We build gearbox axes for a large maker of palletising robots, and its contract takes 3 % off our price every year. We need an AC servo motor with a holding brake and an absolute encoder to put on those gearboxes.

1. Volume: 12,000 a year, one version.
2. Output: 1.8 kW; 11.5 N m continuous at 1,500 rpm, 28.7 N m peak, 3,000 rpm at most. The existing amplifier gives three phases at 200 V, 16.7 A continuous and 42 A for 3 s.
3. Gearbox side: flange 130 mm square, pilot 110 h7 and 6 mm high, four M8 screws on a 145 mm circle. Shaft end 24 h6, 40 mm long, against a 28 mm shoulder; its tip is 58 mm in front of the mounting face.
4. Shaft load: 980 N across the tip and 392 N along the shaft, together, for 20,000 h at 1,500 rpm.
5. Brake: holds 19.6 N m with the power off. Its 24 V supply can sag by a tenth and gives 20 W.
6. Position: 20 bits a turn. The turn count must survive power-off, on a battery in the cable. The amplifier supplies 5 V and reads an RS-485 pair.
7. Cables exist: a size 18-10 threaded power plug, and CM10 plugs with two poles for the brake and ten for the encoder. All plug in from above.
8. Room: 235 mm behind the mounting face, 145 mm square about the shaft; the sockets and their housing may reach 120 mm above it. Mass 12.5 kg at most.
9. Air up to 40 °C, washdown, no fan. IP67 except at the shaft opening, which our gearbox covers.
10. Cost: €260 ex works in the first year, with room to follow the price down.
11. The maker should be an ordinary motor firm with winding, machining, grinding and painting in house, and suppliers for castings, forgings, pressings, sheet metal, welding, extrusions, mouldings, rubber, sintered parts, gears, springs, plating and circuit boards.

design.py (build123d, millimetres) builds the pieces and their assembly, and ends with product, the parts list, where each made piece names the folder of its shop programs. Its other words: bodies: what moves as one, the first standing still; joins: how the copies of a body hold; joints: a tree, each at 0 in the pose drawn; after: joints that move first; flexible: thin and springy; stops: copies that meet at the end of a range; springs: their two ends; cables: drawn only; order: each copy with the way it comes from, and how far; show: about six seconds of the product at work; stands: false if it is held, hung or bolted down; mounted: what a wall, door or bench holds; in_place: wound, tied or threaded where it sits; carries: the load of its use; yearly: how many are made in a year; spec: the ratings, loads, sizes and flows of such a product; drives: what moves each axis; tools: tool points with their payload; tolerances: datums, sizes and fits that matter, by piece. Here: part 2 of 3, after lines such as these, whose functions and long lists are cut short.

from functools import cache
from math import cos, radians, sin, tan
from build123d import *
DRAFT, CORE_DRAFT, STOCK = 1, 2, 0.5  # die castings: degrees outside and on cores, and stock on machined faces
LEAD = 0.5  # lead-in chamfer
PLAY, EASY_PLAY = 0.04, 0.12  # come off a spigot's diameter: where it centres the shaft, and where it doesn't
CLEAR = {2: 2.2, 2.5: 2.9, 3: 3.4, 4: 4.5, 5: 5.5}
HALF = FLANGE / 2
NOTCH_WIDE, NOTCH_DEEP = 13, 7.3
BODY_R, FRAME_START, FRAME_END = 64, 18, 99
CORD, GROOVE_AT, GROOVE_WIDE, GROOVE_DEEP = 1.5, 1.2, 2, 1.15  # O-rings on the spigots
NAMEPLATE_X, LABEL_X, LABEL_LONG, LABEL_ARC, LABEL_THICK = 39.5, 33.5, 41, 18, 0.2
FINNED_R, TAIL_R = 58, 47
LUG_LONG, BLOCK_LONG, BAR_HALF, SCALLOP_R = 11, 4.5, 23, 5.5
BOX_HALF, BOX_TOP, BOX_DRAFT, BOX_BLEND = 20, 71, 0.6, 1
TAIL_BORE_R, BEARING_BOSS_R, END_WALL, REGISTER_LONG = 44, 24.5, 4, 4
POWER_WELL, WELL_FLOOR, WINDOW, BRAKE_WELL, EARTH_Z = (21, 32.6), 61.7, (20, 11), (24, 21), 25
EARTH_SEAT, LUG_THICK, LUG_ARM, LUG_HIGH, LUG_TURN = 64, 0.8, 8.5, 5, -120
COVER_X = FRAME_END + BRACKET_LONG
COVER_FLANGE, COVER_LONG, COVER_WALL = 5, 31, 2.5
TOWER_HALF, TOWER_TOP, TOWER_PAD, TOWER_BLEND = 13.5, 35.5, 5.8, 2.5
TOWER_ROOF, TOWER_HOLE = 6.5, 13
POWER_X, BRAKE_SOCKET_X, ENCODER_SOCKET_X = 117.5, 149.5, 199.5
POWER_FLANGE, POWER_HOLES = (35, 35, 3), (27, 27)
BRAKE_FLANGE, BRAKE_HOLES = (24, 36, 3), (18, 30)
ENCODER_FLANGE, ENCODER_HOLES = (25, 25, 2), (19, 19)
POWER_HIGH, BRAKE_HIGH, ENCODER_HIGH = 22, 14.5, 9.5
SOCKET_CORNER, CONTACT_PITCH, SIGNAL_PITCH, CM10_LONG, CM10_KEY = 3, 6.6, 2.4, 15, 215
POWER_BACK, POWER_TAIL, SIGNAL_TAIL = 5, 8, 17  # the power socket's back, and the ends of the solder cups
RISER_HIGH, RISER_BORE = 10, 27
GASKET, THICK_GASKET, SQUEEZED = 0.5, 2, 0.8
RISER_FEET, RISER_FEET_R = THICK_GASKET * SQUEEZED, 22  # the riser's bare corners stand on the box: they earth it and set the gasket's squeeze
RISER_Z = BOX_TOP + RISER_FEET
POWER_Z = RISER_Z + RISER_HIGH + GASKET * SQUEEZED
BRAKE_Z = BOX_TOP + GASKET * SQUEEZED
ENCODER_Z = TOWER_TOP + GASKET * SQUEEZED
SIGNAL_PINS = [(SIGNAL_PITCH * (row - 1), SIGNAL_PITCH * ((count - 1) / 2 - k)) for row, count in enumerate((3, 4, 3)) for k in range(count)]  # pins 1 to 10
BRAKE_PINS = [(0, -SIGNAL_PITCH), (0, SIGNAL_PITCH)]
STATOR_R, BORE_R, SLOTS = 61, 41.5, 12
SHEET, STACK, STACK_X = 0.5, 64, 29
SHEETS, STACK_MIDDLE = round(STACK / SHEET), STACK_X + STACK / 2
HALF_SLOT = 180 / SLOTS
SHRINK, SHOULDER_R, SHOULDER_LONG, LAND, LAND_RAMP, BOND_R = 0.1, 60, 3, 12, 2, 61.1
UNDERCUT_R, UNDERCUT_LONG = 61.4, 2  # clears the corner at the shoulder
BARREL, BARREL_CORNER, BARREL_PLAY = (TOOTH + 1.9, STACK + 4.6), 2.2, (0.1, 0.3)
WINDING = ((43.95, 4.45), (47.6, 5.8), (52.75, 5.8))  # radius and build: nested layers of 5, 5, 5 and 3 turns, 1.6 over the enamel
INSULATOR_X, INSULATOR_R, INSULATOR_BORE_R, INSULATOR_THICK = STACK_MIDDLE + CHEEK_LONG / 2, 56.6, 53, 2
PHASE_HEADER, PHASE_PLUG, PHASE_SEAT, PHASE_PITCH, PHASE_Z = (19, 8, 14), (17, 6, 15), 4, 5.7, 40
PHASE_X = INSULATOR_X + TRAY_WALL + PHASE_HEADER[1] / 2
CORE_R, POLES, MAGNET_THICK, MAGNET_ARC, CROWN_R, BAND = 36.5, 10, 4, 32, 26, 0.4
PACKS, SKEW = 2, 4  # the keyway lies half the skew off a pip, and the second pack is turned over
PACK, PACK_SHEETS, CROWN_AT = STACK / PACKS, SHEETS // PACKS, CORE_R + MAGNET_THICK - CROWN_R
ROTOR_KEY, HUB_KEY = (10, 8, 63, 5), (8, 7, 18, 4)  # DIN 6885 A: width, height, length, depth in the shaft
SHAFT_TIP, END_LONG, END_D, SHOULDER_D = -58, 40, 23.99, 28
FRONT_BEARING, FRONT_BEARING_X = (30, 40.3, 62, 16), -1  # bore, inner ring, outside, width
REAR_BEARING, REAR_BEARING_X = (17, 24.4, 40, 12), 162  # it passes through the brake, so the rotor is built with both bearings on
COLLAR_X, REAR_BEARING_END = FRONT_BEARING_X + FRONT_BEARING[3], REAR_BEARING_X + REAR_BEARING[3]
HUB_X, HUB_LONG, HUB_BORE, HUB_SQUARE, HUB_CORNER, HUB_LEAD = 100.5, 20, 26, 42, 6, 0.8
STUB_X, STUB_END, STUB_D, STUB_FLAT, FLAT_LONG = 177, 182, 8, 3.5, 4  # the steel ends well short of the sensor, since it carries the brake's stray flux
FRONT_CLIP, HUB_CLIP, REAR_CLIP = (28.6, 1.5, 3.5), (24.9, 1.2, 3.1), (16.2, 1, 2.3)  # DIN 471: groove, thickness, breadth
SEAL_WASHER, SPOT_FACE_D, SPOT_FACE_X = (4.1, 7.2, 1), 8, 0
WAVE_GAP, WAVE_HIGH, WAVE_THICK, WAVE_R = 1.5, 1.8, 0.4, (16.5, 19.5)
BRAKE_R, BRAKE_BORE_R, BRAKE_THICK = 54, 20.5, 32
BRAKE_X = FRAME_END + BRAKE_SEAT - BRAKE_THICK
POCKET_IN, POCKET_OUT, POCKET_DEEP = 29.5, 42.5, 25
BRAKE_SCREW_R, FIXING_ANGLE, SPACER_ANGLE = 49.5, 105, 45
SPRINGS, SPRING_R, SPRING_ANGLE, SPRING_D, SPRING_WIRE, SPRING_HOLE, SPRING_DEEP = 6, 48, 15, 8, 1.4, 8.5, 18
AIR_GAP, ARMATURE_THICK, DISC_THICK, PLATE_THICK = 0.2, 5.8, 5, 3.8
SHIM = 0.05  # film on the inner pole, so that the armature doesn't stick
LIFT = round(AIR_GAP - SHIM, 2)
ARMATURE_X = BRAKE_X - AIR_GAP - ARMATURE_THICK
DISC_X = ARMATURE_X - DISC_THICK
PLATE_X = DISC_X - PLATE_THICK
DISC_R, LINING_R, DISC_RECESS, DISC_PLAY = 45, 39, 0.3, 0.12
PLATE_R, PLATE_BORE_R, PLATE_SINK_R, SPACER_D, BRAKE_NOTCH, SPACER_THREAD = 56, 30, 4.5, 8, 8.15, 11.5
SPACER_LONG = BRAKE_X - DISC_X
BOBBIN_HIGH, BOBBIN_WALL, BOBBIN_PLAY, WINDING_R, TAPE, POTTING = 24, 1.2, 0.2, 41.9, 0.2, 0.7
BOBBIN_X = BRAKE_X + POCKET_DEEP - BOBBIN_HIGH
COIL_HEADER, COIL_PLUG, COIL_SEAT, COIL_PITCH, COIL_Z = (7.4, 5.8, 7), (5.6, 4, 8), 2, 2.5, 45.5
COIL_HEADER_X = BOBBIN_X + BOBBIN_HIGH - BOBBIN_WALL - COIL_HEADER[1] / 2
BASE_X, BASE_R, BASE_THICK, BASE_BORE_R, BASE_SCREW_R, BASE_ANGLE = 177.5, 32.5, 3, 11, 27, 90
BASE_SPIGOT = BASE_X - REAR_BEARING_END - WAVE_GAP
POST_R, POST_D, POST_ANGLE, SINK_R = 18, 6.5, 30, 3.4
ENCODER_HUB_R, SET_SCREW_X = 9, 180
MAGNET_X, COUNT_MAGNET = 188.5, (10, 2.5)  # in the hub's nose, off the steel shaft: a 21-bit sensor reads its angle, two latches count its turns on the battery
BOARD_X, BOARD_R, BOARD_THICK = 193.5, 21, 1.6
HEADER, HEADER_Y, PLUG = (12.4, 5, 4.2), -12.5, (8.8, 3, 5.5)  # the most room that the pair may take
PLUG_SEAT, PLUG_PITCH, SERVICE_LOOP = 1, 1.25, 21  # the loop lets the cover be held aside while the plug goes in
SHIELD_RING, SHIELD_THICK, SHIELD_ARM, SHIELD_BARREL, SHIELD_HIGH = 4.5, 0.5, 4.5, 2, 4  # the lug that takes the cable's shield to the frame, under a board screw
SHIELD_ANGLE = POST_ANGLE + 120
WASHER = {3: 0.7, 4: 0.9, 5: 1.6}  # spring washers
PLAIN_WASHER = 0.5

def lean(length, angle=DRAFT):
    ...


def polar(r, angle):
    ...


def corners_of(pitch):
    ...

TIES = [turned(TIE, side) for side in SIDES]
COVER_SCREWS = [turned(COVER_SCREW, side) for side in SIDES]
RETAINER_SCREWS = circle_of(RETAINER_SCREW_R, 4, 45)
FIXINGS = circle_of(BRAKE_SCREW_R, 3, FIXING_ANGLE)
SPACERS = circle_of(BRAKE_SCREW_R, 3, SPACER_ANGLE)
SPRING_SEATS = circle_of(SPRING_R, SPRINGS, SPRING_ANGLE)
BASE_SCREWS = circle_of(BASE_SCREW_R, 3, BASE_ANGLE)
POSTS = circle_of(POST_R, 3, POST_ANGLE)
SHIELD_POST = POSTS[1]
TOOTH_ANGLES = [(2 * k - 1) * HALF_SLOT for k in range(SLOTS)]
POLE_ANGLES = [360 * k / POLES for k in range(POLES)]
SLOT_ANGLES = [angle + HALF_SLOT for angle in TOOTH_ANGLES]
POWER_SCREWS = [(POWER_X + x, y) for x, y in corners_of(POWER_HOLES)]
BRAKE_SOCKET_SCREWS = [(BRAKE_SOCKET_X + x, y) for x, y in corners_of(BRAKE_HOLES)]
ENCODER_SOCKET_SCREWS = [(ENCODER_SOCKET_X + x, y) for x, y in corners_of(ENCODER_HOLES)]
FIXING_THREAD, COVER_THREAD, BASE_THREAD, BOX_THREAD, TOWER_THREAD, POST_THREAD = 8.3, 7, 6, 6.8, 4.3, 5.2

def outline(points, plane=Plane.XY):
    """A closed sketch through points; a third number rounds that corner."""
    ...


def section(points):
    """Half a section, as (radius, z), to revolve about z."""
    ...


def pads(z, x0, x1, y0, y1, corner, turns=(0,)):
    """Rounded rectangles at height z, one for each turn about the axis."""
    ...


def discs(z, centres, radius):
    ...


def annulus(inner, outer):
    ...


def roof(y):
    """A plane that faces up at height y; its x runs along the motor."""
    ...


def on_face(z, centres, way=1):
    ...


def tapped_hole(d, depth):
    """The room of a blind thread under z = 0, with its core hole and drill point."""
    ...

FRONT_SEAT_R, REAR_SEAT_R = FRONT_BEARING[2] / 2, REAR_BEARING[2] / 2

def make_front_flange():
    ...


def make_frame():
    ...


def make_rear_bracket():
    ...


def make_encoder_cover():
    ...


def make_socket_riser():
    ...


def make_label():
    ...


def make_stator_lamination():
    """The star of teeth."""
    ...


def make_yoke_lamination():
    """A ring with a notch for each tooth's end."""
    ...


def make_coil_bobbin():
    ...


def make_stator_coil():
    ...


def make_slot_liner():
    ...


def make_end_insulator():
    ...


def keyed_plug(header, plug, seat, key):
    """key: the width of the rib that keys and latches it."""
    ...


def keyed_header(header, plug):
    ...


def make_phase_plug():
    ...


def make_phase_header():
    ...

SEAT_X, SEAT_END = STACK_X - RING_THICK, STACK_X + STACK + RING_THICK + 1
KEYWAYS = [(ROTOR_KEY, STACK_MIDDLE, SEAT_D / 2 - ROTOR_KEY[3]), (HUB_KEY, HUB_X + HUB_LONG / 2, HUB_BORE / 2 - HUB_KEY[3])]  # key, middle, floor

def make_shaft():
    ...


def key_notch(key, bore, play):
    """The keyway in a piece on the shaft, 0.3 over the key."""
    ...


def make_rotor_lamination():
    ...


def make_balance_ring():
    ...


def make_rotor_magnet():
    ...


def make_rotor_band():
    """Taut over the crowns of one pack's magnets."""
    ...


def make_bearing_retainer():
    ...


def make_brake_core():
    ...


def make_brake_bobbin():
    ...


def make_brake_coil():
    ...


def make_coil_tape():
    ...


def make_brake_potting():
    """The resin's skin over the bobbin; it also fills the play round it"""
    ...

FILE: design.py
def make_coil_plug():
    return keyed_plug(COIL_HEADER, COIL_PLUG, COIL_SEAT, 2.4)


def make_coil_header():
    return keyed_header(COIL_HEADER, make_coil_plug())


def make_brake_shim():
    with BuildPart() as shim:
        extrude(annulus(BRAKE_BORE_R + LEAD, POCKET_IN), SHIM)
    return shim.part


def brake_notches(count):
    with BuildSketch() as notches:
        with PolarLocations(PLATE_R, count, FIXING_ANGLE):
            SlotCenterToCenter(2 * (PLATE_R - BRAKE_SCREW_R), BRAKE_NOTCH)
    return notches.sketch


def make_brake_armature():
    with BuildPart() as armature:
        extrude(annulus(BRAKE_BORE_R, BRAKE_R), ARMATURE_THICK)
        extrude(brake_notches(6), ARMATURE_THICK, mode=Mode.SUBTRACT)
    return armature.part


def make_brake_plate():
    with BuildPart() as plate:
        extrude(annulus(PLATE_BORE_R, PLATE_R), PLATE_THICK)
        extrude(brake_notches(3), PLATE_THICK, mode=Mode.SUBTRACT)
        with Locations(on_face(0, SPACERS, -1)):
            CounterSinkHole(CLEAR[4] / 2, PLATE_SINK_R, counter_sink_angle=90)
    return plate.part


def make_friction_disc(stock=0):
    half = (HUB_SQUARE + DISC_PLAY) / 2 + lean(DISC_THICK - DISC_RECESS)
    web, lining, top = LINING_R - 2 * DISC_RECESS, LINING_R + 2 * stock, DISC_THICK + stock
    with BuildPart() as disc:
        revolve(section([(0, DISC_RECESS), (web, DISC_RECESS), (lining, -stock), (DISC_R + lean(stock), -stock), (DISC_R - lean(top), top), (lining, top),
                         (web, DISC_THICK - DISC_RECESS), (0, DISC_THICK - DISC_RECESS)]), Axis.Z)
        extrude(pads(0, -half, half, -half, half, HUB_CORNER, (45,)), DISC_THICK, taper=DRAFT, mode=Mode.SUBTRACT)
        mouth = half + LEAD + DISC_RECESS  # lead-in for the hub
        extrude(pads(0, -mouth, mouth, -mouth, mouth, HUB_CORNER + mouth - half, (45,)), 3 * LEAD, taper=45, mode=Mode.SUBTRACT)
    return disc.part


def make_brake_hub(bore=HUB_BORE):
    land, mouth = 0.15, HUB_BORE / 2 + 0.2  # each lead-in ends in a flat, for the punch's edge
    with BuildPart() as hub:
        with BuildSketch(Plane.XY.offset(HUB_LEAD)):
            RectangleRounded(HUB_SQUARE, HUB_SQUARE, HUB_CORNER, rotation=45)
        extrude(amount=HUB_LONG - 2 * HUB_LEAD)
        with BuildSketch(Plane.YX.offset(-HUB_LEAD), Plane.XY.offset(HUB_LONG - HUB_LEAD)):
            RectangleRounded(HUB_SQUARE - 2 * land, HUB_SQUARE - 2 * land, HUB_CORNER - land, rotation=45)
        extrude(amount=HUB_LEAD, taper=45)
        revolve(section([(0, 0), (mouth + LEAD, 0), (mouth, LEAD), (bore / 2, LEAD), (bore / 2, HUB_LONG - LEAD), (mouth, HUB_LONG - LEAD), (mouth + LEAD, HUB_LONG), (0, HUB_LONG)]),
                Axis.Z, mode=Mode.SUBTRACT)
        extrude(outline(key_notch(HUB_KEY, HUB_BORE, PLAY)), HUB_LONG, both=True, mode=Mode.SUBTRACT)
    return hub.part


def make_brake_spacer(length=SPACER_LONG):
    with BuildPart() as spacer:
        extrude(annulus(CLEAR[4] / 2, SPACER_D / 2), length)
    return spacer.part


def make_brake_spring():
    with BuildPart() as spring:
        extrude(annulus(SPRING_D / 2 - SPRING_WIRE, SPRING_D / 2), SPRING_DEEP + AIR_GAP)
    return spring.part


# Encoder

BASE_LINE = [(REAR_SEAT_R - PLAY / 2 - 0.3, -BASE_SPIGOT), (REAR_SEAT_R - PLAY / 2, 0.3 - BASE_SPIGOT), (REAR_SEAT_R - PLAY / 2, 0)]
POST_HIGH = BOARD_X - BASE_X


@cache
def encoder_base_casting():
    front, spigot = -BASE_SPIGOT - STOCK, REAR_SEAT_R + STOCK
    with BuildPart() as casting:
        revolve(section([(0, 0), (WAVE_R[0] - 1, 0, 0.8), (WAVE_R[0] - 0.5, front), (spigot, front), (spigot + 0.2, -STOCK), (BASE_R, -STOCK), (BASE_R - 0.2, BASE_THICK), (0, BASE_THICK)]), Axis.Z)
        extrude(discs(BASE_THICK, POSTS, POST_D / 2), POST_HIGH + STOCK - BASE_THICK, taper=CORE_DRAFT)
    return casting.part


def make_encoder_base():
    with BuildPart() as base:
        add(encoder_base_casting())
        revolve(section([(0, -BASE_SPIGOT), *BASE_LINE, (TAIL_R, 0), (TAIL_R, -BASE_SPIGOT - 2), (0, -BASE_SPIGOT - 2)]), Axis.Z, mode=Mode.SUBTRACT)
        split(bisect_by=Plane.XY.offset(POST_HIGH), keep=Keep.BOTTOM)
        Hole(BASE_BORE_R)
        with Locations(on_face(BASE_THICK, BASE_SCREWS)):
            CounterSinkHole(CLEAR[3] / 2, SINK_R, counter_sink_angle=90)
        thread = tapped_hole(2, POST_THREAD)
        with Locations(on_face(POST_HIGH, POSTS)):
            add(thread, mode=Mode.SUBTRACT)
    return base.part


MAGNET_SEAT = MAGNET_X - STUB_X
HUB_NOSE = MAGNET_SEAT + COUNT_MAGNET[1]
HUB_LINE = [(ENCODER_HUB_R - LEAD, HUB_NOSE), (ENCODER_HUB_R, HUB_NOSE - LEAD), (ENCODER_HUB_R, 0)]
MAGNET_POCKET = [((COUNT_MAGNET[0] + PLAY) / 2 + 0.3, HUB_NOSE), ((COUNT_MAGNET[0] + PLAY) / 2, HUB_NOSE - 0.3), ((COUNT_MAGNET[0] + PLAY) / 2, MAGNET_SEAT), (STUB_D / 2, MAGNET_SEAT)]


def make_encoder_hub():
    with BuildPart() as hub:
        revolve(section([*reversed(MAGNET_POCKET), *HUB_LINE, (STUB_D / 2 + LEAD, 0), (STUB_D / 2, LEAD)]), Axis.Z)
        with BuildSketch(roof(0)):
            with Locations((SET_SCREW_X - STUB_X, 0)):
                Circle(1.5)
        extrude(amount=ENCODER_HUB_R, mode=Mode.SUBTRACT)
    return hub.part


def make_count_magnet():
    with BuildPart() as magnet:
        extrude(discs(0, [(0, 0)], COUNT_MAGNET[0] / 2), COUNT_MAGNET[1])
        chamfer(magnet.edges().filter_by(GeomType.CIRCLE), 0.3)
    return magnet.part


def make_encoder_board():
    with BuildPart() as board:
        extrude(discs(0, [(0, 0)], BOARD_R), BOARD_THICK)
        extrude(discs(0, POSTS, CLEAR[2] / 2), BOARD_THICK, mode=Mode.SUBTRACT)
    return board.part


def make_encoder_plug():
    return keyed_plug(HEADER, PLUG, PLUG_SEAT, 4)


def make_board_socket():
    return keyed_header(HEADER, make_encoder_plug())


# Sockets and their gaskets

def socket_flange(size, holes, screw, opening=0):
    with BuildSketch() as flange:
        RectangleRounded(size[0], size[1], SOCKET_CORNER)
        with Locations(corners_of(holes)):
            Circle(screw / 2 + 0.1, mode=Mode.SUBTRACT)
        if opening:
            Circle(opening / 2, mode=Mode.SUBTRACT)
    return flange.sketch


def make_riser_gasket():
    with BuildPart() as gasket:
        extrude(socket_flange([side + 1 for side in POWER_FLANGE], POWER_HOLES, 3, RISER_BORE), THICK_GASKET)
        extrude(discs(0, [(0, 0)], RISER_FEET_R - 0.2), THICK_GASKET, mode=Mode.INTERSECT)
    return gasket.part


def make_power_gasket():
    with BuildPart() as gasket:
        extrude(socket_flange(POWER_FLANGE, POWER_HOLES, 3, RISER_BORE), GASKET)
    return gasket.part


def make_brake_gasket():
    with BuildPart() as gasket:
        extrude(socket_flange(BRAKE_FLANGE, BRAKE_HOLES, 3, TOWER_HOLE), GASKET)
    return gasket.part


def make_encoder_gasket():
    with BuildPart() as gasket:
        extrude(socket_flange(ENCODER_FLANGE, ENCODER_HOLES, 2.5, TOWER_HOLE), GASKET)
    return gasket.part


def make_power_socket():
    crest, root, mouth, pitch, first = 14.3, 13.6, 11.9, 25.4 / 18, 5.5  # coupling thread 1-1/8-18 UNEF as rings
    thread = [p for k in range(10) for p in ((root, first + k * pitch), (crest, first + (k + 0.5) * pitch))]
    with BuildPart() as socket:
        extrude(socket_flange(POWER_FLANGE, POWER_HOLES, 3), POWER_FLANGE[2])
        revolve(section([(0, -POWER_BACK), (12, -POWER_BACK), (12, 1), (root, 1), *thread, (crest, POWER_HIGH - 2.2), (13.1, POWER_HIGH), (mouth, POWER_HIGH), (mouth, 7), (0, 7)]), Axis.Z)
        extrude(pads(7, -mouth - 0.6, 1.3 - mouth, -1.2, 1.2, 0.3), 13)  # key
        extrude(discs(-POWER_BACK, corners_of((CONTACT_PITCH, CONTACT_PITCH)), 1.2), 12, mode=Mode.SUBTRACT)
    return socket.part


def make_power_contact():
    with BuildPart() as contact:
        revolve(section([(0, -POWER_TAIL), (1.8, -POWER_TAIL), (1.8, -POWER_BACK), (1.2, -POWER_BACK), (1.2, POWER_HIGH - 2, 1.1), (0, POWER_HIGH - 2)]), Axis.Z)
    return contact.part


def cm10_socket(flange, holes, screw, high, pins):
    with BuildPart() as socket:
        revolve(section([(0, high - CM10_LONG), (6, high - CM10_LONG), (6, 0), (7.1, 0), (7.1, high, 0.3), (6.1, high), (6.1, high - 6), (0, high - 6)]), Axis.Z)
        for turn in (45, 225):  # the two catches that the plug locks behind
            revolve(Rot(Z=turn - 75) * section([(6.8, high - 6.5), (7.7, high - 6.5), (7.7, high - 1), (7.3, high), (6.8, high)]), Axis.Z, 105)
        extrude(pads(high - 6, 5, 6.5, -0.8, 0.8, 0.3, (CM10_KEY,)), 5.7)  # key: the plug enters one way only
        extrude(socket_flange(flange, holes, screw), flange[2])
        extrude(discs(high - CM10_LONG, pins, 0.5), CM10_LONG, mode=Mode.SUBTRACT)
    return socket.part


def make_brake_socket():
    return cm10_socket(BRAKE_FLANGE, BRAKE_HOLES, 3, BRAKE_HIGH, BRAKE_PINS)


def make_encoder_socket():
    return cm10_socket(ENCODER_FLANGE, ENCODER_HOLES, 2.5, ENCODER_HIGH, SIGNAL_PINS)


def make_signal_contact():
    """Measured from the socket's mouth."""
    with BuildPart() as contact:
        revolve(section([(0, -SIGNAL_TAIL), (0.8, -SIGNAL_TAIL), (0.8, -CM10_LONG), (0.5, -CM10_LONG), (0.5, -1.2, 0.45), (0, -1.2)]), Axis.Z)
    return contact.part


def make_earth_lug():
    with BuildPart() as lug:
        with BuildSketch():
            Circle(4)
            with Locations((LUG_ARM / 2, 0)):
                Rectangle(LUG_ARM, 3.6)
            Circle(2.15, mode=Mode.SUBTRACT)
        extrude(amount=LUG_THICK)
        extrude(discs(0, [(LUG_ARM, 0)], 2), LUG_HIGH)  # crimp barrel, bent upright
    return lug.part


def make_shield_lug():
    with BuildPart() as lug:
        with BuildSketch():
            Circle(SHIELD_RING / 2)
            with Locations((SHIELD_ARM / 2, 0)):
                Rectangle(SHIELD_ARM, 0.9 * SHIELD_BARREL)
            Circle(CLEAR[2] / 2, mode=Mode.SUBTRACT)
        extrude(amount=SHIELD_THICK)
        extrude(discs(0, [(SHIELD_ARM, 0)], SHIELD_BARREL / 2), SHIELD_HIGH)  # crimp barrel, bent upright
    return lug.part


# Standard parts

def make_cap_screw(d, length):
    """ISO 4762"""
    head, key = {3: (5.5, 2.5), 4: (7, 3), 5: (8.5, 4)}[d]
    with BuildPart() as screw:
        revolve(section([(0, -length), (0.38 * d, -length), (d / 2, 0.12 * d - length), (d / 2, 0), (head / 2, 0), (head / 2, 0.9 * d), (0.45 * head, d), (0, d)]), Axis.Z)
        with BuildSketch(Plane.XY.offset(d)):
            RegularPolygon(key / 2, 6, major_radius=False)
        extrude(amount=-0.55 * d, mode=Mode.SUBTRACT)
        if d == 5:  # knurled head
            with BuildSketch(Plane.XY.offset(0.6)):
                with PolarLocations(head / 2, 30, 6):
                    Rectangle(0.3, 0.3, rotation=45)
            extrude(amount=d, mode=Mode.SUBTRACT)
    return screw.part


def make_pan_screw(d, length):
    """ISO 7045"""
    head, high = {2: (4, 1.6), 2.5: (5, 2.1), 3: (5.6, 2.4), 4: (8, 3.1)}[d]
    with BuildPart() as screw:
        revolve(section([(0, -length), (0.38 * d, -length), (d / 2, 0.12 * d - length), (d / 2, 0), (head / 2, 0), (head / 2, high, 0.55 * high), (0, high)]), Axis.Z)
        with BuildSketch(Plane.XY.offset(high)):
            for turn in (0, 90):
                Rectangle(0.5 * head, 0.22 * d, rotation=turn)
        extrude(amount=-0.6 * high, mode=Mode.SUBTRACT)
    return screw.part


def make_countersunk_screw(d, length):
    """ISO 10642"""
    with BuildPart() as screw:
        revolve(section([(0, -length), (0.4 * d, -length), (d / 2, 0.1 * d - length), (d / 2, -0.62 * d), (1.12 * d, 0), (0, 0)]), Axis.Z)
        with BuildSketch():
            RegularPolygon({3: 2, 4: 2.5}[d] / 2, 6, major_radius=False)
        extrude(amount=-0.44 * d, mode=Mode.SUBTRACT)
    return screw.part


def make_set_screw(d, length):
    """ISO 4026"""
    with BuildPart() as screw:
        revolve(section([(0, -length), (0.38 * d, -length), (d / 2, 0.12 * d - length), (d / 2, 0), (0, 0)]), Axis.Z)
        with BuildSketch():
            RegularPolygon(d / 4, 6, major_radius=False)
        extrude(amount=-0.52 * d, mode=Mode.SUBTRACT)
    return screw.part


def make_spring_washer(d):
    """JIS B1251 M3, DIN 127 M4 and DIN 7980 M5, pressed flat"""
    with BuildPart() as washer:
        extrude(annulus(d / 2 + 0.05, {3: 5.9, 4: 7.6, 5: 8.8}[d] / 2), WASHER[d])
        chamfer(washer.edges().filter_by(GeomType.CIRCLE).group_by(SortBy.RADIUS)[-1], 0.2)
    return washer.part


def make_plain_washer():
    with BuildPart() as washer:
        extrude(annulus(1.6, 3), PLAIN_WASHER)
    return washer.part


def make_sealing_washer():
    bore, outside, thick = SEAL_WASHER
    with BuildPart() as washer:
        extrude(annulus(bore / 2, outside / 2), thick)
    return washer.part


def ball_track(bearing, play=0):
    bore, _, outside, wide = bearing
    with BuildSketch(Plane.XZ) as ball:
        with Locations(((bore + outside) / 4, wide / 2)):
            Circle(0.15 * (outside - bore) + play)
    return ball.sketch


def make_inner_ring(bearing):
    bore, ring, _, wide = bearing
    with BuildPart() as inner:
        revolve(section([(bore / 2, 0, 1), (ring / 2, 0), (ring / 2, wide), (bore / 2, wide, 1)]), Axis.Z)
        revolve(ball_track(bearing, 0.05), Axis.Z, mode=Mode.SUBTRACT)
    return inner.part


def make_outer_ring(bearing):
    """With balls and seals."""
    _, ring, outside, wide = bearing
    seal, race = ring / 2 + 0.1, outside / 2 - 3.8
    with BuildPart() as outer:
        revolve(section([(seal, 0.3), (race, 0.3), (race, 0), (outside / 2, 0, 1), (outside / 2, wide, 1), (race, wide), (race, wide - 0.3), (seal, wide - 0.3)]), Axis.Z)
        revolve(ball_track(bearing), Axis.Z)
    return outer.part


def make_circlip(clip):
    """DIN 471, without its lugs"""
    groove, thick, breadth = clip
    with BuildPart() as ring:
        extrude(annulus(groove / 2, groove / 2 + breadth), thick)
        extrude(pads(0, -1, 1, -groove, 0, 0.2), thick, mode=Mode.SUBTRACT)
        extrude(discs(0, [polar((groove + breadth) / 2, -90 + turn) for turn in (-13, 13)], 0.8), thick, mode=Mode.SUBTRACT)
    return ring.part


def make_key(key):
    """DIN 6885 A"""
    with BuildPart() as bar:
        with BuildSketch():
            SlotOverall(key[2], key[0])
        extrude(amount=key[1])
    return bar.part


def make_o_ring(bore_r):
    """Stretched onto its groove's floor; the bore squeezes it by 23 %."""
    with BuildPart() as ring:
        Torus(bore_r - GROOVE_DEEP + CORD / 2 - 0.1, CORD / 2)
    return ring.part


def make_wave_washer():
    """Three waves, 3 high as sold, give 45 N in their gap; drawn nearly as fitted"""
    rise = (WAVE_HIGH - WAVE_THICK) / 2
    rims = [Edge.make_spline([Vector(*polar(r, a), rise * (1 + cos(radians(3 * a)))) for a in range(0, 360, 15)], periodic=True) for r in WAVE_R]
    with BuildPart() as washer:
        add(Solid.extrude(Face.make_surface_from_curves(*rims), (0, 0, WAVE_THICK)))
    return washer.part


# Places

def axial(x, at=(0, 0), turn=0, way=1):
    """On the shaft's axis or beside it, with the piece's z toward the rear, or toward the front if way is -1."""
    return Pos(x, at[0], HALF + at[1]) * Plane.YZ.location * Rot(Z=turn) * Rot(Y=0 if way > 0 else 180)


def upright(x, z, y=0, turn=0):
    return Pos(x, y, HALF + z) * Rot(Z=turn)


O_RING_AT = GROOVE_AT + GROOVE_WIDE / 2
SUNK = (1 - SQUEEZED) / 2  # share of a gasket's thickness by which each flange presses into it
SOCKET_SCREW_SEATS = [(x, POWER_Z + POWER_FLANGE[2], y) for x, y in POWER_SCREWS] + [(x, BRAKE_Z + BRAKE_FLANGE[2], y) for x, y in BRAKE_SOCKET_SCREWS]
POWER_PINS = {pin: (POWER_X + x, y) for pin, (x, y) in zip("DCBA", corners_of((CONTACT_PITCH, CONTACT_PITCH)))}  # insert 18-10: A to D clockwise from the key, seen on the pins
EARTH_X = FRAME_END + EARTH_Z
PACK_PLACES = [axial(STACK_X), axial(STACK_X + STACK, way=-1)]

if __name__ == "__main__":
    stator_lamination, yoke_lamination, rotor_lamination = make_stator_lamination(), make_yoke_lamination(), make_rotor_lamination()
    liner, bobbin, coil, magnet, band = make_slot_liner(), make_coil_bobbin(), make_stator_coil(), make_rotor_magnet(), make_rotor_band()
    ring, spacer, spring, label = make_balance_ring(), make_brake_spacer(), make_brake_spring(), make_label()
    frame_screw, power_contact, signal_contact = make_cap_screw(5, 25), make_power_contact(), make_signal_contact()
    washers = {d: make_spring_washer(d) for d in WASHER}
    tie_seats = [(NOTCH_DEEP, -1), (FRAME_END + LUG_LONG, 1)]
    assembly = Compound(children=[
        axial(0) * make_front_flange(),  # Front flange-1
        axial(FRAME_START) * make_frame(),  # Frame-1
        axial(FRAME_END) * make_rear_bracket(),  # Rear bracket-1
        axial(COVER_X) * make_encoder_cover(),  # Encoder cover-1
        axial(NAMEPLATE_X, turn=90) * label,  # Rating plate-1
        axial(LABEL_X, turn=180) * label,  # Approval label-1
        *[axial(x) * make_o_ring(STATOR_R) for x in (FRAME_START + O_RING_AT, FRAME_END - O_RING_AT)],  # Frame O-ring
        axial(COVER_X - O_RING_AT) * make_o_ring(TAIL_BORE_R),  # Cover O-ring-1
        *[axial(x, at, way=way) * washers[5] for x, way in tie_seats for at in TIES],  # M5 spring washer
        *[axial(x + way * WASHER[5], at, way=way) * frame_screw for x, way in tie_seats for at in TIES],  # Frame screw
        *[axial(COVER_X + COVER_FLANGE, at) * make_cap_screw(3, 10) for at in COVER_SCREWS],  # Cover screw
        *[axial(STACK_X + k * SHEET) * stator_lamination for k in range(SHEETS)],  # Stator lamination
        *[axial(STACK_X + k * SHEET) * yoke_lamination for k in range(SHEETS)],  # Yoke lamination
        *[axial(STACK_MIDDLE, turn=angle) * bobbin for angle in TOOTH_ANGLES],  # Coil bobbin
        *[axial(STACK_MIDDLE, turn=angle) * coil for angle in TOOTH_ANGLES],  # Stator coil
        *[axial(STACK_MIDDLE, turn=angle) * liner for angle in SLOT_ANGLES],  # Slot liner
        axial(INSULATOR_X) * make_end_insulator(),  # End insulator-1
        upright(PHASE_X, PHASE_Z, turn=-90) * make_phase_header(),  # Phase header-1
        upright(PHASE_X, PHASE_Z, turn=-90) * make_phase_plug(),  # Phase plug-1
        axial(0) * make_shaft(),  # Shaft-1
        upright(*KEYWAYS[0][1:]) * make_key(ROTOR_KEY),  # Rotor key-1
        upright(*KEYWAYS[1][1:]) * make_key(HUB_KEY),  # Hub key-1
        *[place * Pos(Z=k * SHEET) * rotor_lamination for place in PACK_PLACES for k in range(PACK_SHEETS)],  # Rotor lamination
        *[axial(x) * ring for x in (SEAT_X, STACK_X + STACK)],  # Balance ring
        *[place * Rot(Z=angle + SKEW / 2) * magnet for place in PACK_PLACES for angle in POLE_ANGLES],  # Rotor magnet
        *[place * Rot(Z=SKEW / 2) * band for place in PACK_PLACES],  # Rotor band
        axial(FRONT_BEARING_X) * make_inner_ring(FRONT_BEARING),  # Front bearing inner-1
        axial(FRONT_BEARING_X) * make_outer_ring(FRONT_BEARING),  # Front bearing outer-1
        axial(REAR_BEARING_X) * make_inner_ring(REAR_BEARING),  # Rear bearing inner-1
        axial(REAR_BEARING_X) * make_outer_ring(REAR_BEARING),  # Rear bearing outer-1
        axial(FRONT_BEARING_X, way=-1) * make_circlip(FRONT_CLIP),  # Front circlip-1
        axial(HUB_X + HUB_LONG) * make_circlip(HUB_CLIP),  # Hub circlip-1
        axial(REAR_BEARING_END) * make_circlip(REAR_CLIP),  # Rear circlip-1
        axial(COLLAR_X) * make_bearing_retainer(),  # Bearing retainer-1
        axial(REAR_BEARING_END - (WAVE_HIGH - WAVE_GAP) / 2) * make_wave_washer(),  # Wave washer-1
        *[axial(SPOT_FACE_X, at, way=-1) * make_sealing_washer() for at in RETAINER_SCREWS],  # Sealing washer
        *[axial(SPOT_FACE_X - SEAL_WASHER[2], at, way=-1) * make_cap_screw(4, 20) for at in RETAINER_SCREWS],  # Retainer screw
        axial(BRAKE_X) * make_brake_core(),  # Brake core-1
        axial(BOBBIN_X) * make_brake_bobbin(),  # Brake bobbin-1
        axial(BOBBIN_X) * make_brake_coil(),  # Brake coil-1
        axial(BOBBIN_X) * make_coil_tape(),  # Coil tape-1
        axial(BOBBIN_X) * make_brake_potting(),  # Brake potting-1
        upright(COIL_HEADER_X, COIL_Z, turn=90) * make_coil_header(),  # Coil header-1
        upright(COIL_HEADER_X, COIL_Z, turn=90) * make_coil_plug(),  # Coil plug-1
        axial(BRAKE_X - SHIM) * make_brake_shim(),  # Brake shim-1
        *[axial(BRAKE_X - AIR_GAP, at) * spring for at in SPRING_SEATS],  # Brake spring
        *[axial(DISC_X, at) * spacer for at in SPACERS],  # Brake spacer
        axial(ARMATURE_X) * make_brake_armature(),  # Brake armature-1
        axial(DISC_X) * make_friction_disc(),  # Friction disc-1
        axial(PLATE_X) * make_brake_plate(),  # Brake plate-1
        axial(HUB_X) * make_brake_hub(),  # Brake hub-1
        *[axial(PLATE_X, at, way=-1) * make_countersunk_screw(4, 25) for at in SPACERS],  # Plate screw
        *[axial(BRAKE_X, at, way=-1) * washers[4] for at in FIXINGS],  # M4 spring washer
        *[axial(BRAKE_X - WASHER[4], at, way=-1) * make_cap_screw(4, 40) for at in FIXINGS],  # Brake screw
        axial(BASE_X) * make_encoder_base(),  # Encoder base-1
        *[axial(BASE_X + BASE_THICK, at) * make_countersunk_screw(3, 8) for at in BASE_SCREWS],  # Base screw
        axial(STUB_X) * make_encoder_hub(),  # Encoder hub-1
        upright(SET_SCREW_X, STUB_FLAT + 5) * make_set_screw(3, 5),  # Set screw-1
        axial(MAGNET_X) * make_count_magnet(),  # Count magnet-1
        axial(BOARD_X) * make_encoder_board(),  # Encoder board-1
        axial(BOARD_X + BOARD_THICK, SHIELD_POST, SHIELD_ANGLE) * make_shield_lug(),  # Shield lug-1
        *[axial(BOARD_X + BOARD_THICK + (SHIELD_THICK if at == SHIELD_POST else 0), at) * make_pan_screw(2, 6) for at in POSTS],  # Board screw
        axial(BOARD_X + BOARD_THICK, (0, HEADER_Y)) * make_board_socket(),  # Board socket-1
        axial(BOARD_X + BOARD_THICK, (0, HEADER_Y)) * make_encoder_plug(),  # Encoder plug-1
        upright(EARTH_X, EARTH_SEAT, turn=LUG_TURN) * make_earth_lug(),  # Earth lug-1
        upright(EARTH_X, EARTH_SEAT + LUG_THICK) * washers[4],  # M4 spring washer-4
        upright(EARTH_X, EARTH_SEAT + LUG_THICK + WASHER[4]) * make_pan_screw(4, 8),  # Earth screw-1
        upright(POWER_X, BOX_TOP - SUNK * THICK_GASKET) * make_riser_gasket(),  # Riser gasket-1
        upright(POWER_X, RISER_Z) * make_socket_riser(),  # Socket riser-1
        upright(POWER_X, RISER_Z + RISER_HIGH - SUNK * GASKET) * make_power_gasket(),  # Power gasket-1
        upright(POWER_X, POWER_Z) * make_power_socket(),  # Power socket-1
        *[upright(x, POWER_Z, y) * power_contact for x, y in POWER_PINS.values()],  # Power contact
        upright(BRAKE_SOCKET_X, BOX_TOP - SUNK * GASKET) * make_brake_gasket(),  # Brake gasket-1
        upright(BRAKE_SOCKET_X, BRAKE_Z) * make_brake_socket(),  # Brake socket-1
        *[upright(BRAKE_SOCKET_X + x, BRAKE_Z + BRAKE_HIGH, y) * signal_contact for x, y in BRAKE_PINS],  # Brake contact
        upright(ENCODER_SOCKET_X, TOWER_TOP - SUNK * GASKET) * make_encoder_gasket(),  # Encoder gasket-1
        upright(ENCODER_SOCKET_X, ENCODER_Z) * make_encoder_socket(),  # Encoder socket-1
        *[upright(ENCODER_SOCKET_X + x, ENCODER_Z + ENCODER_HIGH, y) * signal_contact for x, y in SIGNAL_PINS],  # Signal contact
        *[upright(x, z, y) * make_plain_washer() for x, z, y in SOCKET_SCREW_SEATS],  # M3 washer
        *[upright(x, z + PLAIN_WASHER, y) * washers[3] for x, z, y in SOCKET_SCREW_SEATS],  # M3 spring washer
        *[upright(x, z + PLAIN_WASHER + WASHER[3], y) * make_pan_screw(3, 22) for x, z, y in SOCKET_SCREW_SEATS[:4]],  # Riser screw
        *[upright(x, z + PLAIN_WASHER + WASHER[3], y) * make_pan_screw(3, 10) for x, z, y in SOCKET_SCREW_SEATS[4:]],  # Box screw
        *[upright(x, ENCODER_Z + ENCODER_FLANGE[2], y) * make_pan_screw(2.5, 6) for x, y in ENCODER_SOCKET_SCREWS],  # Tower screw
    ])


# Wiring

FRONT, REAR, UP, DOWN = [-1, 0, 0], [1, 0, 0], [0, 0, 1], [0, 0, -1]
LACED_X, STAR_R, LINK_R, PAIR_R, PHASE_R = 105, 44.8, (46.6, 48.4, 50.2), 52, 48.5  # sleeved wires lie side by side behind the coils, laced and varnished
LOOP_R, LOOP_STEP = 12, 45


def point(x, y, z, *way):
    return ["stator", [x, y, HALF + z], *way]


def round_point(x, r, angle):
    return point(x, *polar(r, angle))


def coil_end(r, tooth):
    (r0, low), (r1, high), _ = WINDING
    return round_point(STACK_MIDDLE + BARREL[1] / 2 + min(high, low + (high - low) * (r - r0) / (r1 - r0)), r, TOOTH_ANGLES[tooth])


def jumper(first, last, r):
    """Sleeved winding wire from one tooth's coil to another's, round behind the stator."""
    step = HALF_SLOT if last > first else -HALF_SLOT
    between = [round_point(LACED_X, r, TOOTH_ANGLES[first] + step * k) for k in range(1, 2 * abs(last - first))]
    return {"d": 1.8, "finish": "copper", "through": [coil_end(r, first), *between, coil_end(r, last)]}

def phase_wire(tooth, pole, way):
    """Sleeved winding wire from a phase's first coil to its pole of the header."""
    return {"d": 1.8, "finish": "copper", "through": [coil_end(PHASE_R, tooth), *way, point(PHASE_X, pole * PHASE_PITCH, PHASE_Z, UP)]}


def looped_lead(d, colour, start, x, r, z, first, last, cup):
    """From start, round a socket's axis at x from angle first to last, and up into a solder cup."""
    step = LOOP_STEP if last > first else -LOOP_STEP
    loop = [polar(r, angle) for angle in range(first, last + step, step)]
    inward = polar(0.7 * r, last + step)
    return {"d": d, "finish": colour + " plastic", "through": [start, *[point(x + a, b, z) for a, b in loop], point(x + inward[0], inward[1], (z + cup[2]) / 2), point(*cup)]}


def phase_lead(pole, pin, colour, r, z, first, last):
    start = point(PHASE_X, pole * PHASE_PITCH, PHASE_Z + PHASE_SEAT + PHASE_PLUG[2], UP)
    return looped_lead(2.6, colour, start, POWER_X, r, z, first, last, (*POWER_PINS[pin], POWER_Z - POWER_TAIL))


def brake_lead(side, z):
    start = point(COIL_HEADER_X, side * COIL_PITCH / 2, COIL_Z + COIL_SEAT + COIL_PLUG[2], UP)
    return looped_lead(1.2, "yellow", start, BRAKE_SOCKET_X, 8, z, side * 90, side * -180, (BRAKE_SOCKET_X, side * SIGNAL_PITCH, BRAKE_Z + BRAKE_HIGH - SIGNAL_TAIL))


def encoder_lead(pole, pin, colour):
    """From a pole of the board's plug, whose pole 1 lies on the far side, to a pin of the socket."""
    y, (along, across) = PLUG_PITCH * (3.5 - pole), SIGNAL_PINS[pin - 1]
    plug, tail = BOARD_X + BOARD_THICK + PLUG_SEAT + PLUG[2], ENCODER_Z + ENCODER_HIGH - SIGNAL_TAIL
    return {"d": 0.9, "finish": colour + " plastic", "through": [
        point(plug, y, HEADER_Y, REAR), point(plug + 5, y + 7, HEADER_Y - y), point(plug + 5, y + SERVICE_LOOP, -2, UP), point(plug + 3, y + SERVICE_LOOP / 2, 12 + y),
        point(ENCODER_SOCKET_X + along, across, tail - 5, UP), point(ENCODER_SOCKET_X + along, across, tail, UP)]}


def shield_lead(pin):
    """From the lug to a pin of the socket, with its service loop on the near side."""
    (y, z), (along, across) = polar(POST_R + SHIELD_ARM, SHIELD_ANGLE), SIGNAL_PINS[pin - 1]
    lug, tail = BOARD_X + BOARD_THICK + SHIELD_HIGH, ENCODER_Z + ENCODER_HIGH - SIGNAL_TAIL
    return {"d": 0.9, "finish": "green plastic", "through": [
        point(lug, y, z, REAR), point(lug + 6, y - 2, z - 7), point(lug + 7, y - 2, -4, DOWN), point(lug + 7, y + 4, -10), point(lug + 7, y + 10, -4, UP), point(lug + 5, y + 13, 12),
        point(ENCODER_SOCKET_X + along, across, tail - 5, UP), point(ENCODER_SOCKET_X + along, across, tail, UP)]}


def copies(name, last, first=1):
    return [f"{name}-{k}" for k in range(first, last + 1)]


def put(names, way, travel):
    return {"put": [names] if isinstance(names, str) else names, "from": way, "travel": travel}


def pack(name, sheets, way=REAR):
    """Sheets that are stacked on a mandrel with a film of epoxy, and cured under pressure into one block."""
    return {"group": name, "steps": [{"put": sheets[:1]}, *[put(sheet, way, 5) for sheet in sheets[1:]]]}


def outward(angle):
    return [0, *polar(1, angle)]


def made(folder, material, finish):
    return {"folder": folder, "material": material, "finish": finish}


BLACK = "#17191c paint"
POWER_UNIT = "power connector DDK CE05-2A18-10PD-D, 4 poles, 500 V 23 A"
BRAKE_UNIT = "connector DDK CM10-R2P-D, 2 poles, 200 V 5 A"
SIGNAL_UNIT = "connector DDK CM10-R10P-D, 10 poles, 200 V 3 A"
BOARD_UNIT = "keyed connector, 6 poles at 1.25, 50 V 1 A, 105 C, at most 12.4 x 5 and 6.5 high mated"
BEARING_6206 = "ball bearing 6206-2RS 30x62x16, dynamic rating 20.3 kN or more"
STAR_PACK, YOKE_PACK = copies("Stator lamination", SHEETS), copies("Yoke lamination", SHEETS)
ROTOR_PACKS = [copies("Rotor lamination", PACK_SHEETS), copies("Rotor lamination", SHEETS, PACK_SHEETS + 1)]
MAGNET_ROWS = [copies("Rotor magnet", POLES), copies("Rotor magnet", PACKS * POLES, POLES + 1)]
OFF_UNDERCUT, ON_LAND, OFF_RAMP = (round(long / SHEET) for long in (UNDERCUT_LONG, LAND, LAND + LAND_RAMP))  # sheets

product = {
    "name": "AC servo motor 1.8 kW with brake and absolute encoder",
    "yearly": 12000,
    "pieces": {
        "Front flange": made("front_flange", "aluminium A380", BLACK),
        "Frame": made("frame", "aluminium 6063-T6", BLACK),
        "Rear bracket": made("rear_bracket", "aluminium A380", BLACK),
        "Encoder cover": made("encoder_cover", "aluminium A380", BLACK),
        "Socket riser": made("socket_riser", "aluminium A380", BLACK),
        "Rating plate": made("label", "PET", "#c8c8cc plastic"),
        "Approval label": made("label", "PET", "white plastic"),
        "Stator lamination": made("stator_lamination", "electrical steel M400-50A", "steel"),
        "Yoke lamination": made("yoke_lamination", "electrical steel M400-50A", "steel"),
        "Coil bobbin": made("coil_bobbin", "PPS-GF40", "#8a6a3c plastic"),
        "End insulator": made("end_insulator", "PPS-GF40", "#8a6a3c plastic"),
        "Shaft": made("shaft", "steel C45", "steel"),
        "Rotor lamination": made("rotor_lamination", "electrical steel M400-50A", "steel"),
        "Balance ring": made("balance_ring", "sintered steel", "steel"),
        "Bearing retainer": made("bearing_retainer", "mild steel S235", "zinc steel"),
        "Brake core": made("brake_core", "mild steel S235", "zinc steel"),
        "Brake bobbin": made("brake_bobbin", "PBT-GF30 V0", "#e6dfc8 plastic"),
        "Brake shim": made("brake_shim", "PET", "white plastic"),
        "Brake spring": made("brake_spring", "spring steel", "blackened steel"),
        "Brake spacer": made("brake_spacer", "sintered steel", "steel"),
        "Brake armature": made("brake_armature", "mild steel S235", "steel"),
        "Brake plate": made("brake_plate", "mild steel S235", "steel"),
        "Friction disc": made("friction_disc", "bakelite", "#5a4632 plastic"),
        "Brake hub": made("brake_hub", "sintered steel", "steel"),
        "Encoder base": made("encoder_base", "aluminium A380", "aluminium"),
        "Encoder hub": made("encoder_hub", "aluminium 6061-T6", "aluminium"),
        "Encoder board": made("encoder_board", "FR4", "green plastic"),
        "Riser gasket": made("riser_gasket", "rubber NBR", "black rubber"),
        "Power gasket": made("power_gasket", "rubber NBR", "black rubber"),
        "Brake gasket": made("brake_gasket", "rubber NBR", "black rubber"),
        "Encoder gasket": made("encoder_gasket", "rubber NBR", "black rubber"),
        "Stator coil": {"bought": "enamelled copper winding wire 1.5, class F, 18 turns", "material": "copper", "finish": "copper", "grams": 51},
        "Slot liner": {"bought": "phase insulation DMD 0.25, class F, cut to size", "material": "PET", "finish": "white plastic", "grams": 0.4},
        "Brake coil": {"bought": "enamelled copper winding wire 0.4, class F, 1150 turns, 24 V 16 W", "material": "copper", "finish": "copper", "grams": 295},
        "Coil tape": {"bought": "glass-cloth insulating tape, class F", "finish": "white plastic", "grams": 1.5},
        "Brake potting": {"bought": "epoxy potting resin, class F", "finish": "black plastic", "grams": 6},
        "Rotor magnet": {"bought": "crowned arc magnet NdFeB N40SH, 32 x 22 x 4", "finish": "nickel", "grams": 19},
        "Rotor band": {"bought": "resin-bonded glass-fibre banding tape", "finish": "#c9b36a plastic", "grams": 6},
        "Front bearing inner": {"bought": BEARING_6206, "finish": "steel", "grams": 60},
        "Front bearing outer": {"bought": BEARING_6206, "finish": "steel", "grams": 140},
        "Rear bearing inner": {"bought": "BEARING 6203"},
        "Rear bearing outer": {"bought": "BEARING 6203"},
        "Front circlip": {"bought": "circlip DIN 471 30x1.5", "material": "spring steel", "finish": "blackened steel", "flexible": True},
        "Hub circlip": {"bought": "circlip DIN 471 26x1.2", "material": "spring steel", "finish": "blackened steel", "flexible": True},
        "Rear circlip": {"bought": "circlip DIN 471 17x1", "material": "spring steel", "finish": "blackened steel", "flexible": True},
        "Wave washer": {"bought": "wave washer 33x39x0.4", "material": "spring steel", "finish": "blackened steel", "flexible": True},
        "Rotor key": {"bought": "parallel key DIN 6885 A 10x8x63", "material": "steel C45", "finish": "steel"},
        "Hub key": {"bought": "parallel key DIN 6885 A 8x7x18", "material": "steel C45", "finish": "steel"},
        "Frame O-ring": {"bought": "ORING 119.5x1.5"},
        "Cover O-ring": {"bought": "ORING 85.5x1.5"},
        "Count magnet": {"bought": "disc magnet SmCo 10 x 2.5, magnetised across", "finish": "nickel", "grams": 1.6},
        "Phase header": {"bought": "keyed header with solder cups, 3 poles at 5.7, 600 V 26 A, 150 C", "finish": "black plastic", "grams": 3},
        "Phase plug": {"bought": "latching crimp plug, 3 poles at 5.7, 600 V 26 A, 150 C", "finish": "white plastic", "grams": 3},
        "Coil header": {"bought": "keyed header with wrap pins, 2 poles at 2.5, 250 V 3 A, 150 C", "finish": "#e6dfc8 plastic", "grams": 0.3},
        "Coil plug": {"bought": "latching crimp plug, 2 poles at 2.5, 250 V 3 A, 150 C", "finish": "white plastic", "grams": 0.2},
        "Board socket": {"bought": BOARD_UNIT, "finish": "#e6dfc8 plastic", "grams": 0.3},
        "Encoder plug": {"bought": BOARD_UNIT, "finish": "white plastic", "grams": 0.2},
        "Power socket": {"bought": POWER_UNIT, "finish": BLACK, "grams": 30},
        "Power contact": {"bought": POWER_UNIT, "finish": "chrome", "material": "brass C360", "grams": 1.2},
        "Brake socket": {"bought": BRAKE_UNIT, "finish": BLACK, "grams": 18},
        "Brake contact": {"bought": BRAKE_UNIT, "finish": "chrome", "material": "brass C360", "grams": 0.1},
        "Encoder socket": {"bought": SIGNAL_UNIT, "finish": BLACK, "grams": 12},
        "Signal contact": {"bought": SIGNAL_UNIT, "finish": "chrome", "material": "brass C360", "grams": 0.1},
        "Earth lug": {"bought": "ring terminal M4 for 2.5 mm2", "material": "copper", "finish": "zinc steel", "grams": 1},
        "Shield lug": {"bought": "ring terminal M2 for 0.25 mm2", "material": "copper", "finish": "zinc steel", "grams": 0.2},
        # Screws that have no lock washer go in with thread-locking compound
        "Earth screw": {"bought": "ISO7045 M4x8"},
        "Frame screw": {"bought": "ISO4762 M5x25", "finish": "blackened steel"},
        "Cover screw": {"bought": "ISO4762 M3x10", "finish": "blackened steel"},
        "Retainer screw": {"bought": "ISO4762 M4x20", "finish": "blackened steel"},
        "Plate screw": {"bought": "ISO10642 M4x25"},
        "Brake screw": {"bought": "ISO4762 M4x40"},
        "Base screw": {"bought": "ISO10642 M3x8"},
        "Set screw": {"bought": "ISO4026 M3x5"},
        "Board screw": {"bought": "ISO7045 M2x6"},
        "Riser screw": {"bought": "ISO7045 M3x22", "finish": "blackened steel"},
        "Box screw": {"bought": "ISO7045 M3x10", "finish": "blackened steel"},
        "Tower screw": {"bought": "ISO7045 M2.5x6", "finish": "blackened steel"},
        "M5 spring washer": {"bought": "lock washer DIN 7980 M5", "material": "spring steel", "finish": "blackened steel"},
        "M4 spring washer": {"bought": "lock washer DIN 127 M4", "material": "spring steel", "finish": "blackened steel"},
        "M3 spring washer": {"bought": "lock washer JIS B1251 M3", "material": "spring steel", "finish": "blackened steel"},
        "Sealing washer": {"bought": "bonded sealing washer 4.1x7.2x1", "material": "steel DC01", "finish": "zinc steel"},
        "M3 washer": {"bought": "small washer ISO 7092 M3", "material": "steel DC01", "finish": "blackened steel"},
    },
    "bodies": {
        "stator": ["Front flange-1"],
        "rotor": ["Shaft-1", "Rotor key-1", "Hub key-1", *copies("Rotor lamination", SHEETS), *copies("Balance ring", 2), *copies("Rotor magnet", PACKS * POLES), *copies("Rotor band", PACKS),
                  "Front bearing inner-1", "Rear bearing inner-1", "Front circlip-1", "Hub circlip-1", "Rear circlip-1", "Brake hub-1", "Friction disc-1",
                  "Encoder hub-1", "Set screw-1", "Count magnet-1"],  # the freed friction disc also floats along its hub
        "armature": ["Brake armature-1"],
    },
    "joins": [
        *[[a, b, "glue"] for sheets in (STAR_PACK, YOKE_PACK, *ROTOR_PACKS) for a, b in zip(sheets, sheets[1:])],  # epoxy, cured under pressure
        *[[name, "Frame-1", "press"] for name in YOKE_PACK[OFF_UNDERCUT:ON_LAND] + YOKE_PACK[-ON_LAND:]],  # the frame's lands, shrunk on
        *[[name, "Frame-1", "glue"] for name in YOKE_PACK[OFF_RAMP:-OFF_RAMP]],  # epoxy in the relief
        *[[STAR_PACK[k], YOKE_PACK[k], "press"] for k in (0, -1)],  # the yoke grips the teeth's ends along the whole pack
        *[[f"Stator coil-{k}", f"Coil bobbin-{k}", "tie"] for k in range(1, SLOTS + 1)],
        # The wound stator is impregnated with epoxy under vacuum
        *[[f"Coil bobbin-{k}", other, "glue"] for k in range(1, SLOTS + 1) for other in (STAR_PACK[SHEETS // 2], f"Slot liner-{k}", "End insulator-1")],
        ["Phase header-1", "End insulator-1", "glue"], ["Phase plug-1", "Phase header-1", "press"],
        *[[name, "Shaft-1", "press"] for name in (*copies("Balance ring", 2), "Front bearing inner-1", "Rear bearing inner-1", "Brake hub-1")],
        *[[sheets[0], "Shaft-1", "glue"] for sheets in ROTOR_PACKS],  # retaining compound fills the play of each pack's bore and keyway
        *[[name, sheets[0], "glue"] for sheets, row in zip(ROTOR_PACKS, MAGNET_ROWS) for name in row],  # each magnet is bonded along its whole pack
        *[[name, band, "glue"] for band, row in zip(copies("Rotor band", PACKS), MAGNET_ROWS) for name in row],
        ["Brake coil-1", "Brake bobbin-1", "tie"], ["Coil tape-1", "Brake coil-1", "glue"], ["Coil header-1", "Brake bobbin-1", "glue"], ["Coil plug-1", "Coil header-1", "press"],
        ["Brake bobbin-1", "Brake core-1", "glue"], ["Brake potting-1", "Brake core-1", "glue"], ["Brake shim-1", "Brake core-1", "glue"],
        ["Count magnet-1", "Encoder hub-1", "glue"], ["Board socket-1", "Encoder board-1", "solder"],
        ["Rating plate-1", "Frame-1", "glue"], ["Approval label-1", "Frame-1", "glue"],
    ],
    "joints": [
        {"name": "brake", "type": "slide", "on": "stator", "moves": "armature", "at": [ARMATURE_X, 0, HALF], "axis": REAR, "range": [0, LIFT]},  # the brake coil pulls it, the springs return it
        {"name": "shaft", "type": "hinge", "on": "stator", "moves": "rotor", "at": [0, 0, HALF], "axis": REAR, "after": {"brake": LIFT}},
    ],
    "stops": [{"joint": "brake", "at": 0, "between": ["Brake armature-1", "Friction disc-1"]},
              {"joint": "brake", "at": LIFT, "between": ["Brake armature-1", "Brake shim-1"]}],
    "springs": [{"copy": f"Brake spring-{k + 1}", "from": ["stator", [BRAKE_X + SPRING_DEEP, y, HALF + z]], "to": ["armature", [BRAKE_X - AIR_GAP, y, HALF + z]]}
                for k, (y, z) in enumerate(SPRING_SEATS)],
    "drives": [
        # 72 turns a phase link 66 mWb and give 0.70 N m/A with warm magnets: 11.7 N m at 16.7 A, 28.7 N m at 42 A; 3000 rpm at most
        {"joint": "shaft", "by": ["Stator coil-1", "Rotor magnet-1"], "rated": 11.5, "peak": 28.7, "speed": 18000, "brake": True},
    ],
    "tools": [{"on": "Shaft-1", "at": [SHAFT_TIP, 0, HALF], "payload_kg": 100}],
    # Rails, all from the amplifier in its cabinet, where the stop button cuts the first two:
    #   3 x 200 V, 16.7 A rated, 42 A for 3 s: power socket A, B, C, leads U, V, W of 2.5 mm2, keyed plug and header, four coils a phase, star point; D, earth lead, lug
    #   24 V, 0.67 A from the brake relay: brake socket, two yellow leads, keyed plug and header, brake coil
    #   5 V, 0.15 A, with 3.6 V backup (10 uA, drawn only while the 5 V is off) and the RS-485 pair: encoder socket, six leads, keyed plug, encoder board;
    #   the plug's poles 1 to 6 are 5 V, 0 V, battery +, battery -, PS and /PS, and go to the socket's pins 4, 9, 6, 5, 1 and 2;
    #   pin 10 is FG, the cable's shield: green lead, lug, board screw, encoder base, rear bracket
    "cables": [
        phase_lead(0, "A", "red", LOOP_R - 1, 69.5, -120, 60), phase_lead(1, "B", "white", LOOP_R, 74, -170, -35), phase_lead(-1, "C", "blue", LOOP_R, 65.5, -130, 95),
        looped_lead(2.6, "green", point(EARTH_X + polar(LUG_ARM, LUG_TURN)[0], polar(LUG_ARM, LUG_TURN)[1], EARTH_SEAT + LUG_HIGH), POWER_X, LOOP_R - 0.5, 73, 40, 130, (*POWER_PINS["D"], POWER_Z - POWER_TAIL)),
        phase_wire(1, 0, [round_point(108, 45, 22), round_point(109, 38, 45), point(109, 12, 32), point(108, 3, 33)]),
        phase_wire(3, 1, [point(106, 13, 45), point(PHASE_X, 13.5, 38), point(PHASE_X, 9.5, 34.5)]),
        phase_wire(5, -1, [round_point(108, 45, 132), point(108, -19, 35), point(PHASE_X, -10, 34.5)]),
        *[jumper(k, k + 1, PAIR_R) for k in range(0, SLOTS, 2)],
        jumper(0, -6, LINK_R[0]), jumper(2, -4, LINK_R[1]), jumper(4, 10, LINK_R[2]),
        jumper(7, 9, STAR_R), jumper(9, 11, STAR_R),
        brake_lead(1, 60.5), brake_lead(-1, 63),
        *[{"d": 0.5, "finish": "copper", "through": [point(COIL_HEADER_X, side * COIL_PITCH / 2, r, UP) for r in (WINDING_R + TAPE, COIL_Z)]} for side in (-1, 1)],
        *[encoder_lead(pole, pin, colour) for pole, (pin, colour) in enumerate(((4, "red"), (9, "black"), (6, "orange"), (5, "grey"), (1, "blue"), (2, "white")), 1)],
        shield_lead(10),
    ],
    "order": [
        pack("star", STAR_PACK), pack("yoke", YOKE_PACK), pack("front rotor pack", ROTOR_PACKS[0]), pack("rear rotor pack", ROTOR_PACKS[1], FRONT),
        *[{"group": f"spool {k}", "steps": [{"put": [f"Coil bobbin-{k}"]}, {"put": [f"Stator coil-{k}"], "in_place": "wound"}]} for k in range(1, SLOTS + 1)],
        {"group": "wound stator", "steps": [
            {"put": ["@star"]},
            *[put(f"@spool {k}", outward(angle), 15) for k, angle in enumerate(TOOTH_ANGLES, 1)],
            put("@yoke", REAR, 80), put(copies("Slot liner", SLOTS), REAR, 85), put("End insulator-1", REAR, 10), put("Phase header-1", REAR, 10),
            put("Frame-1", FRONT, 90)]},  # a fixture takes the header and the frame's tapped holes, and so clocks the two
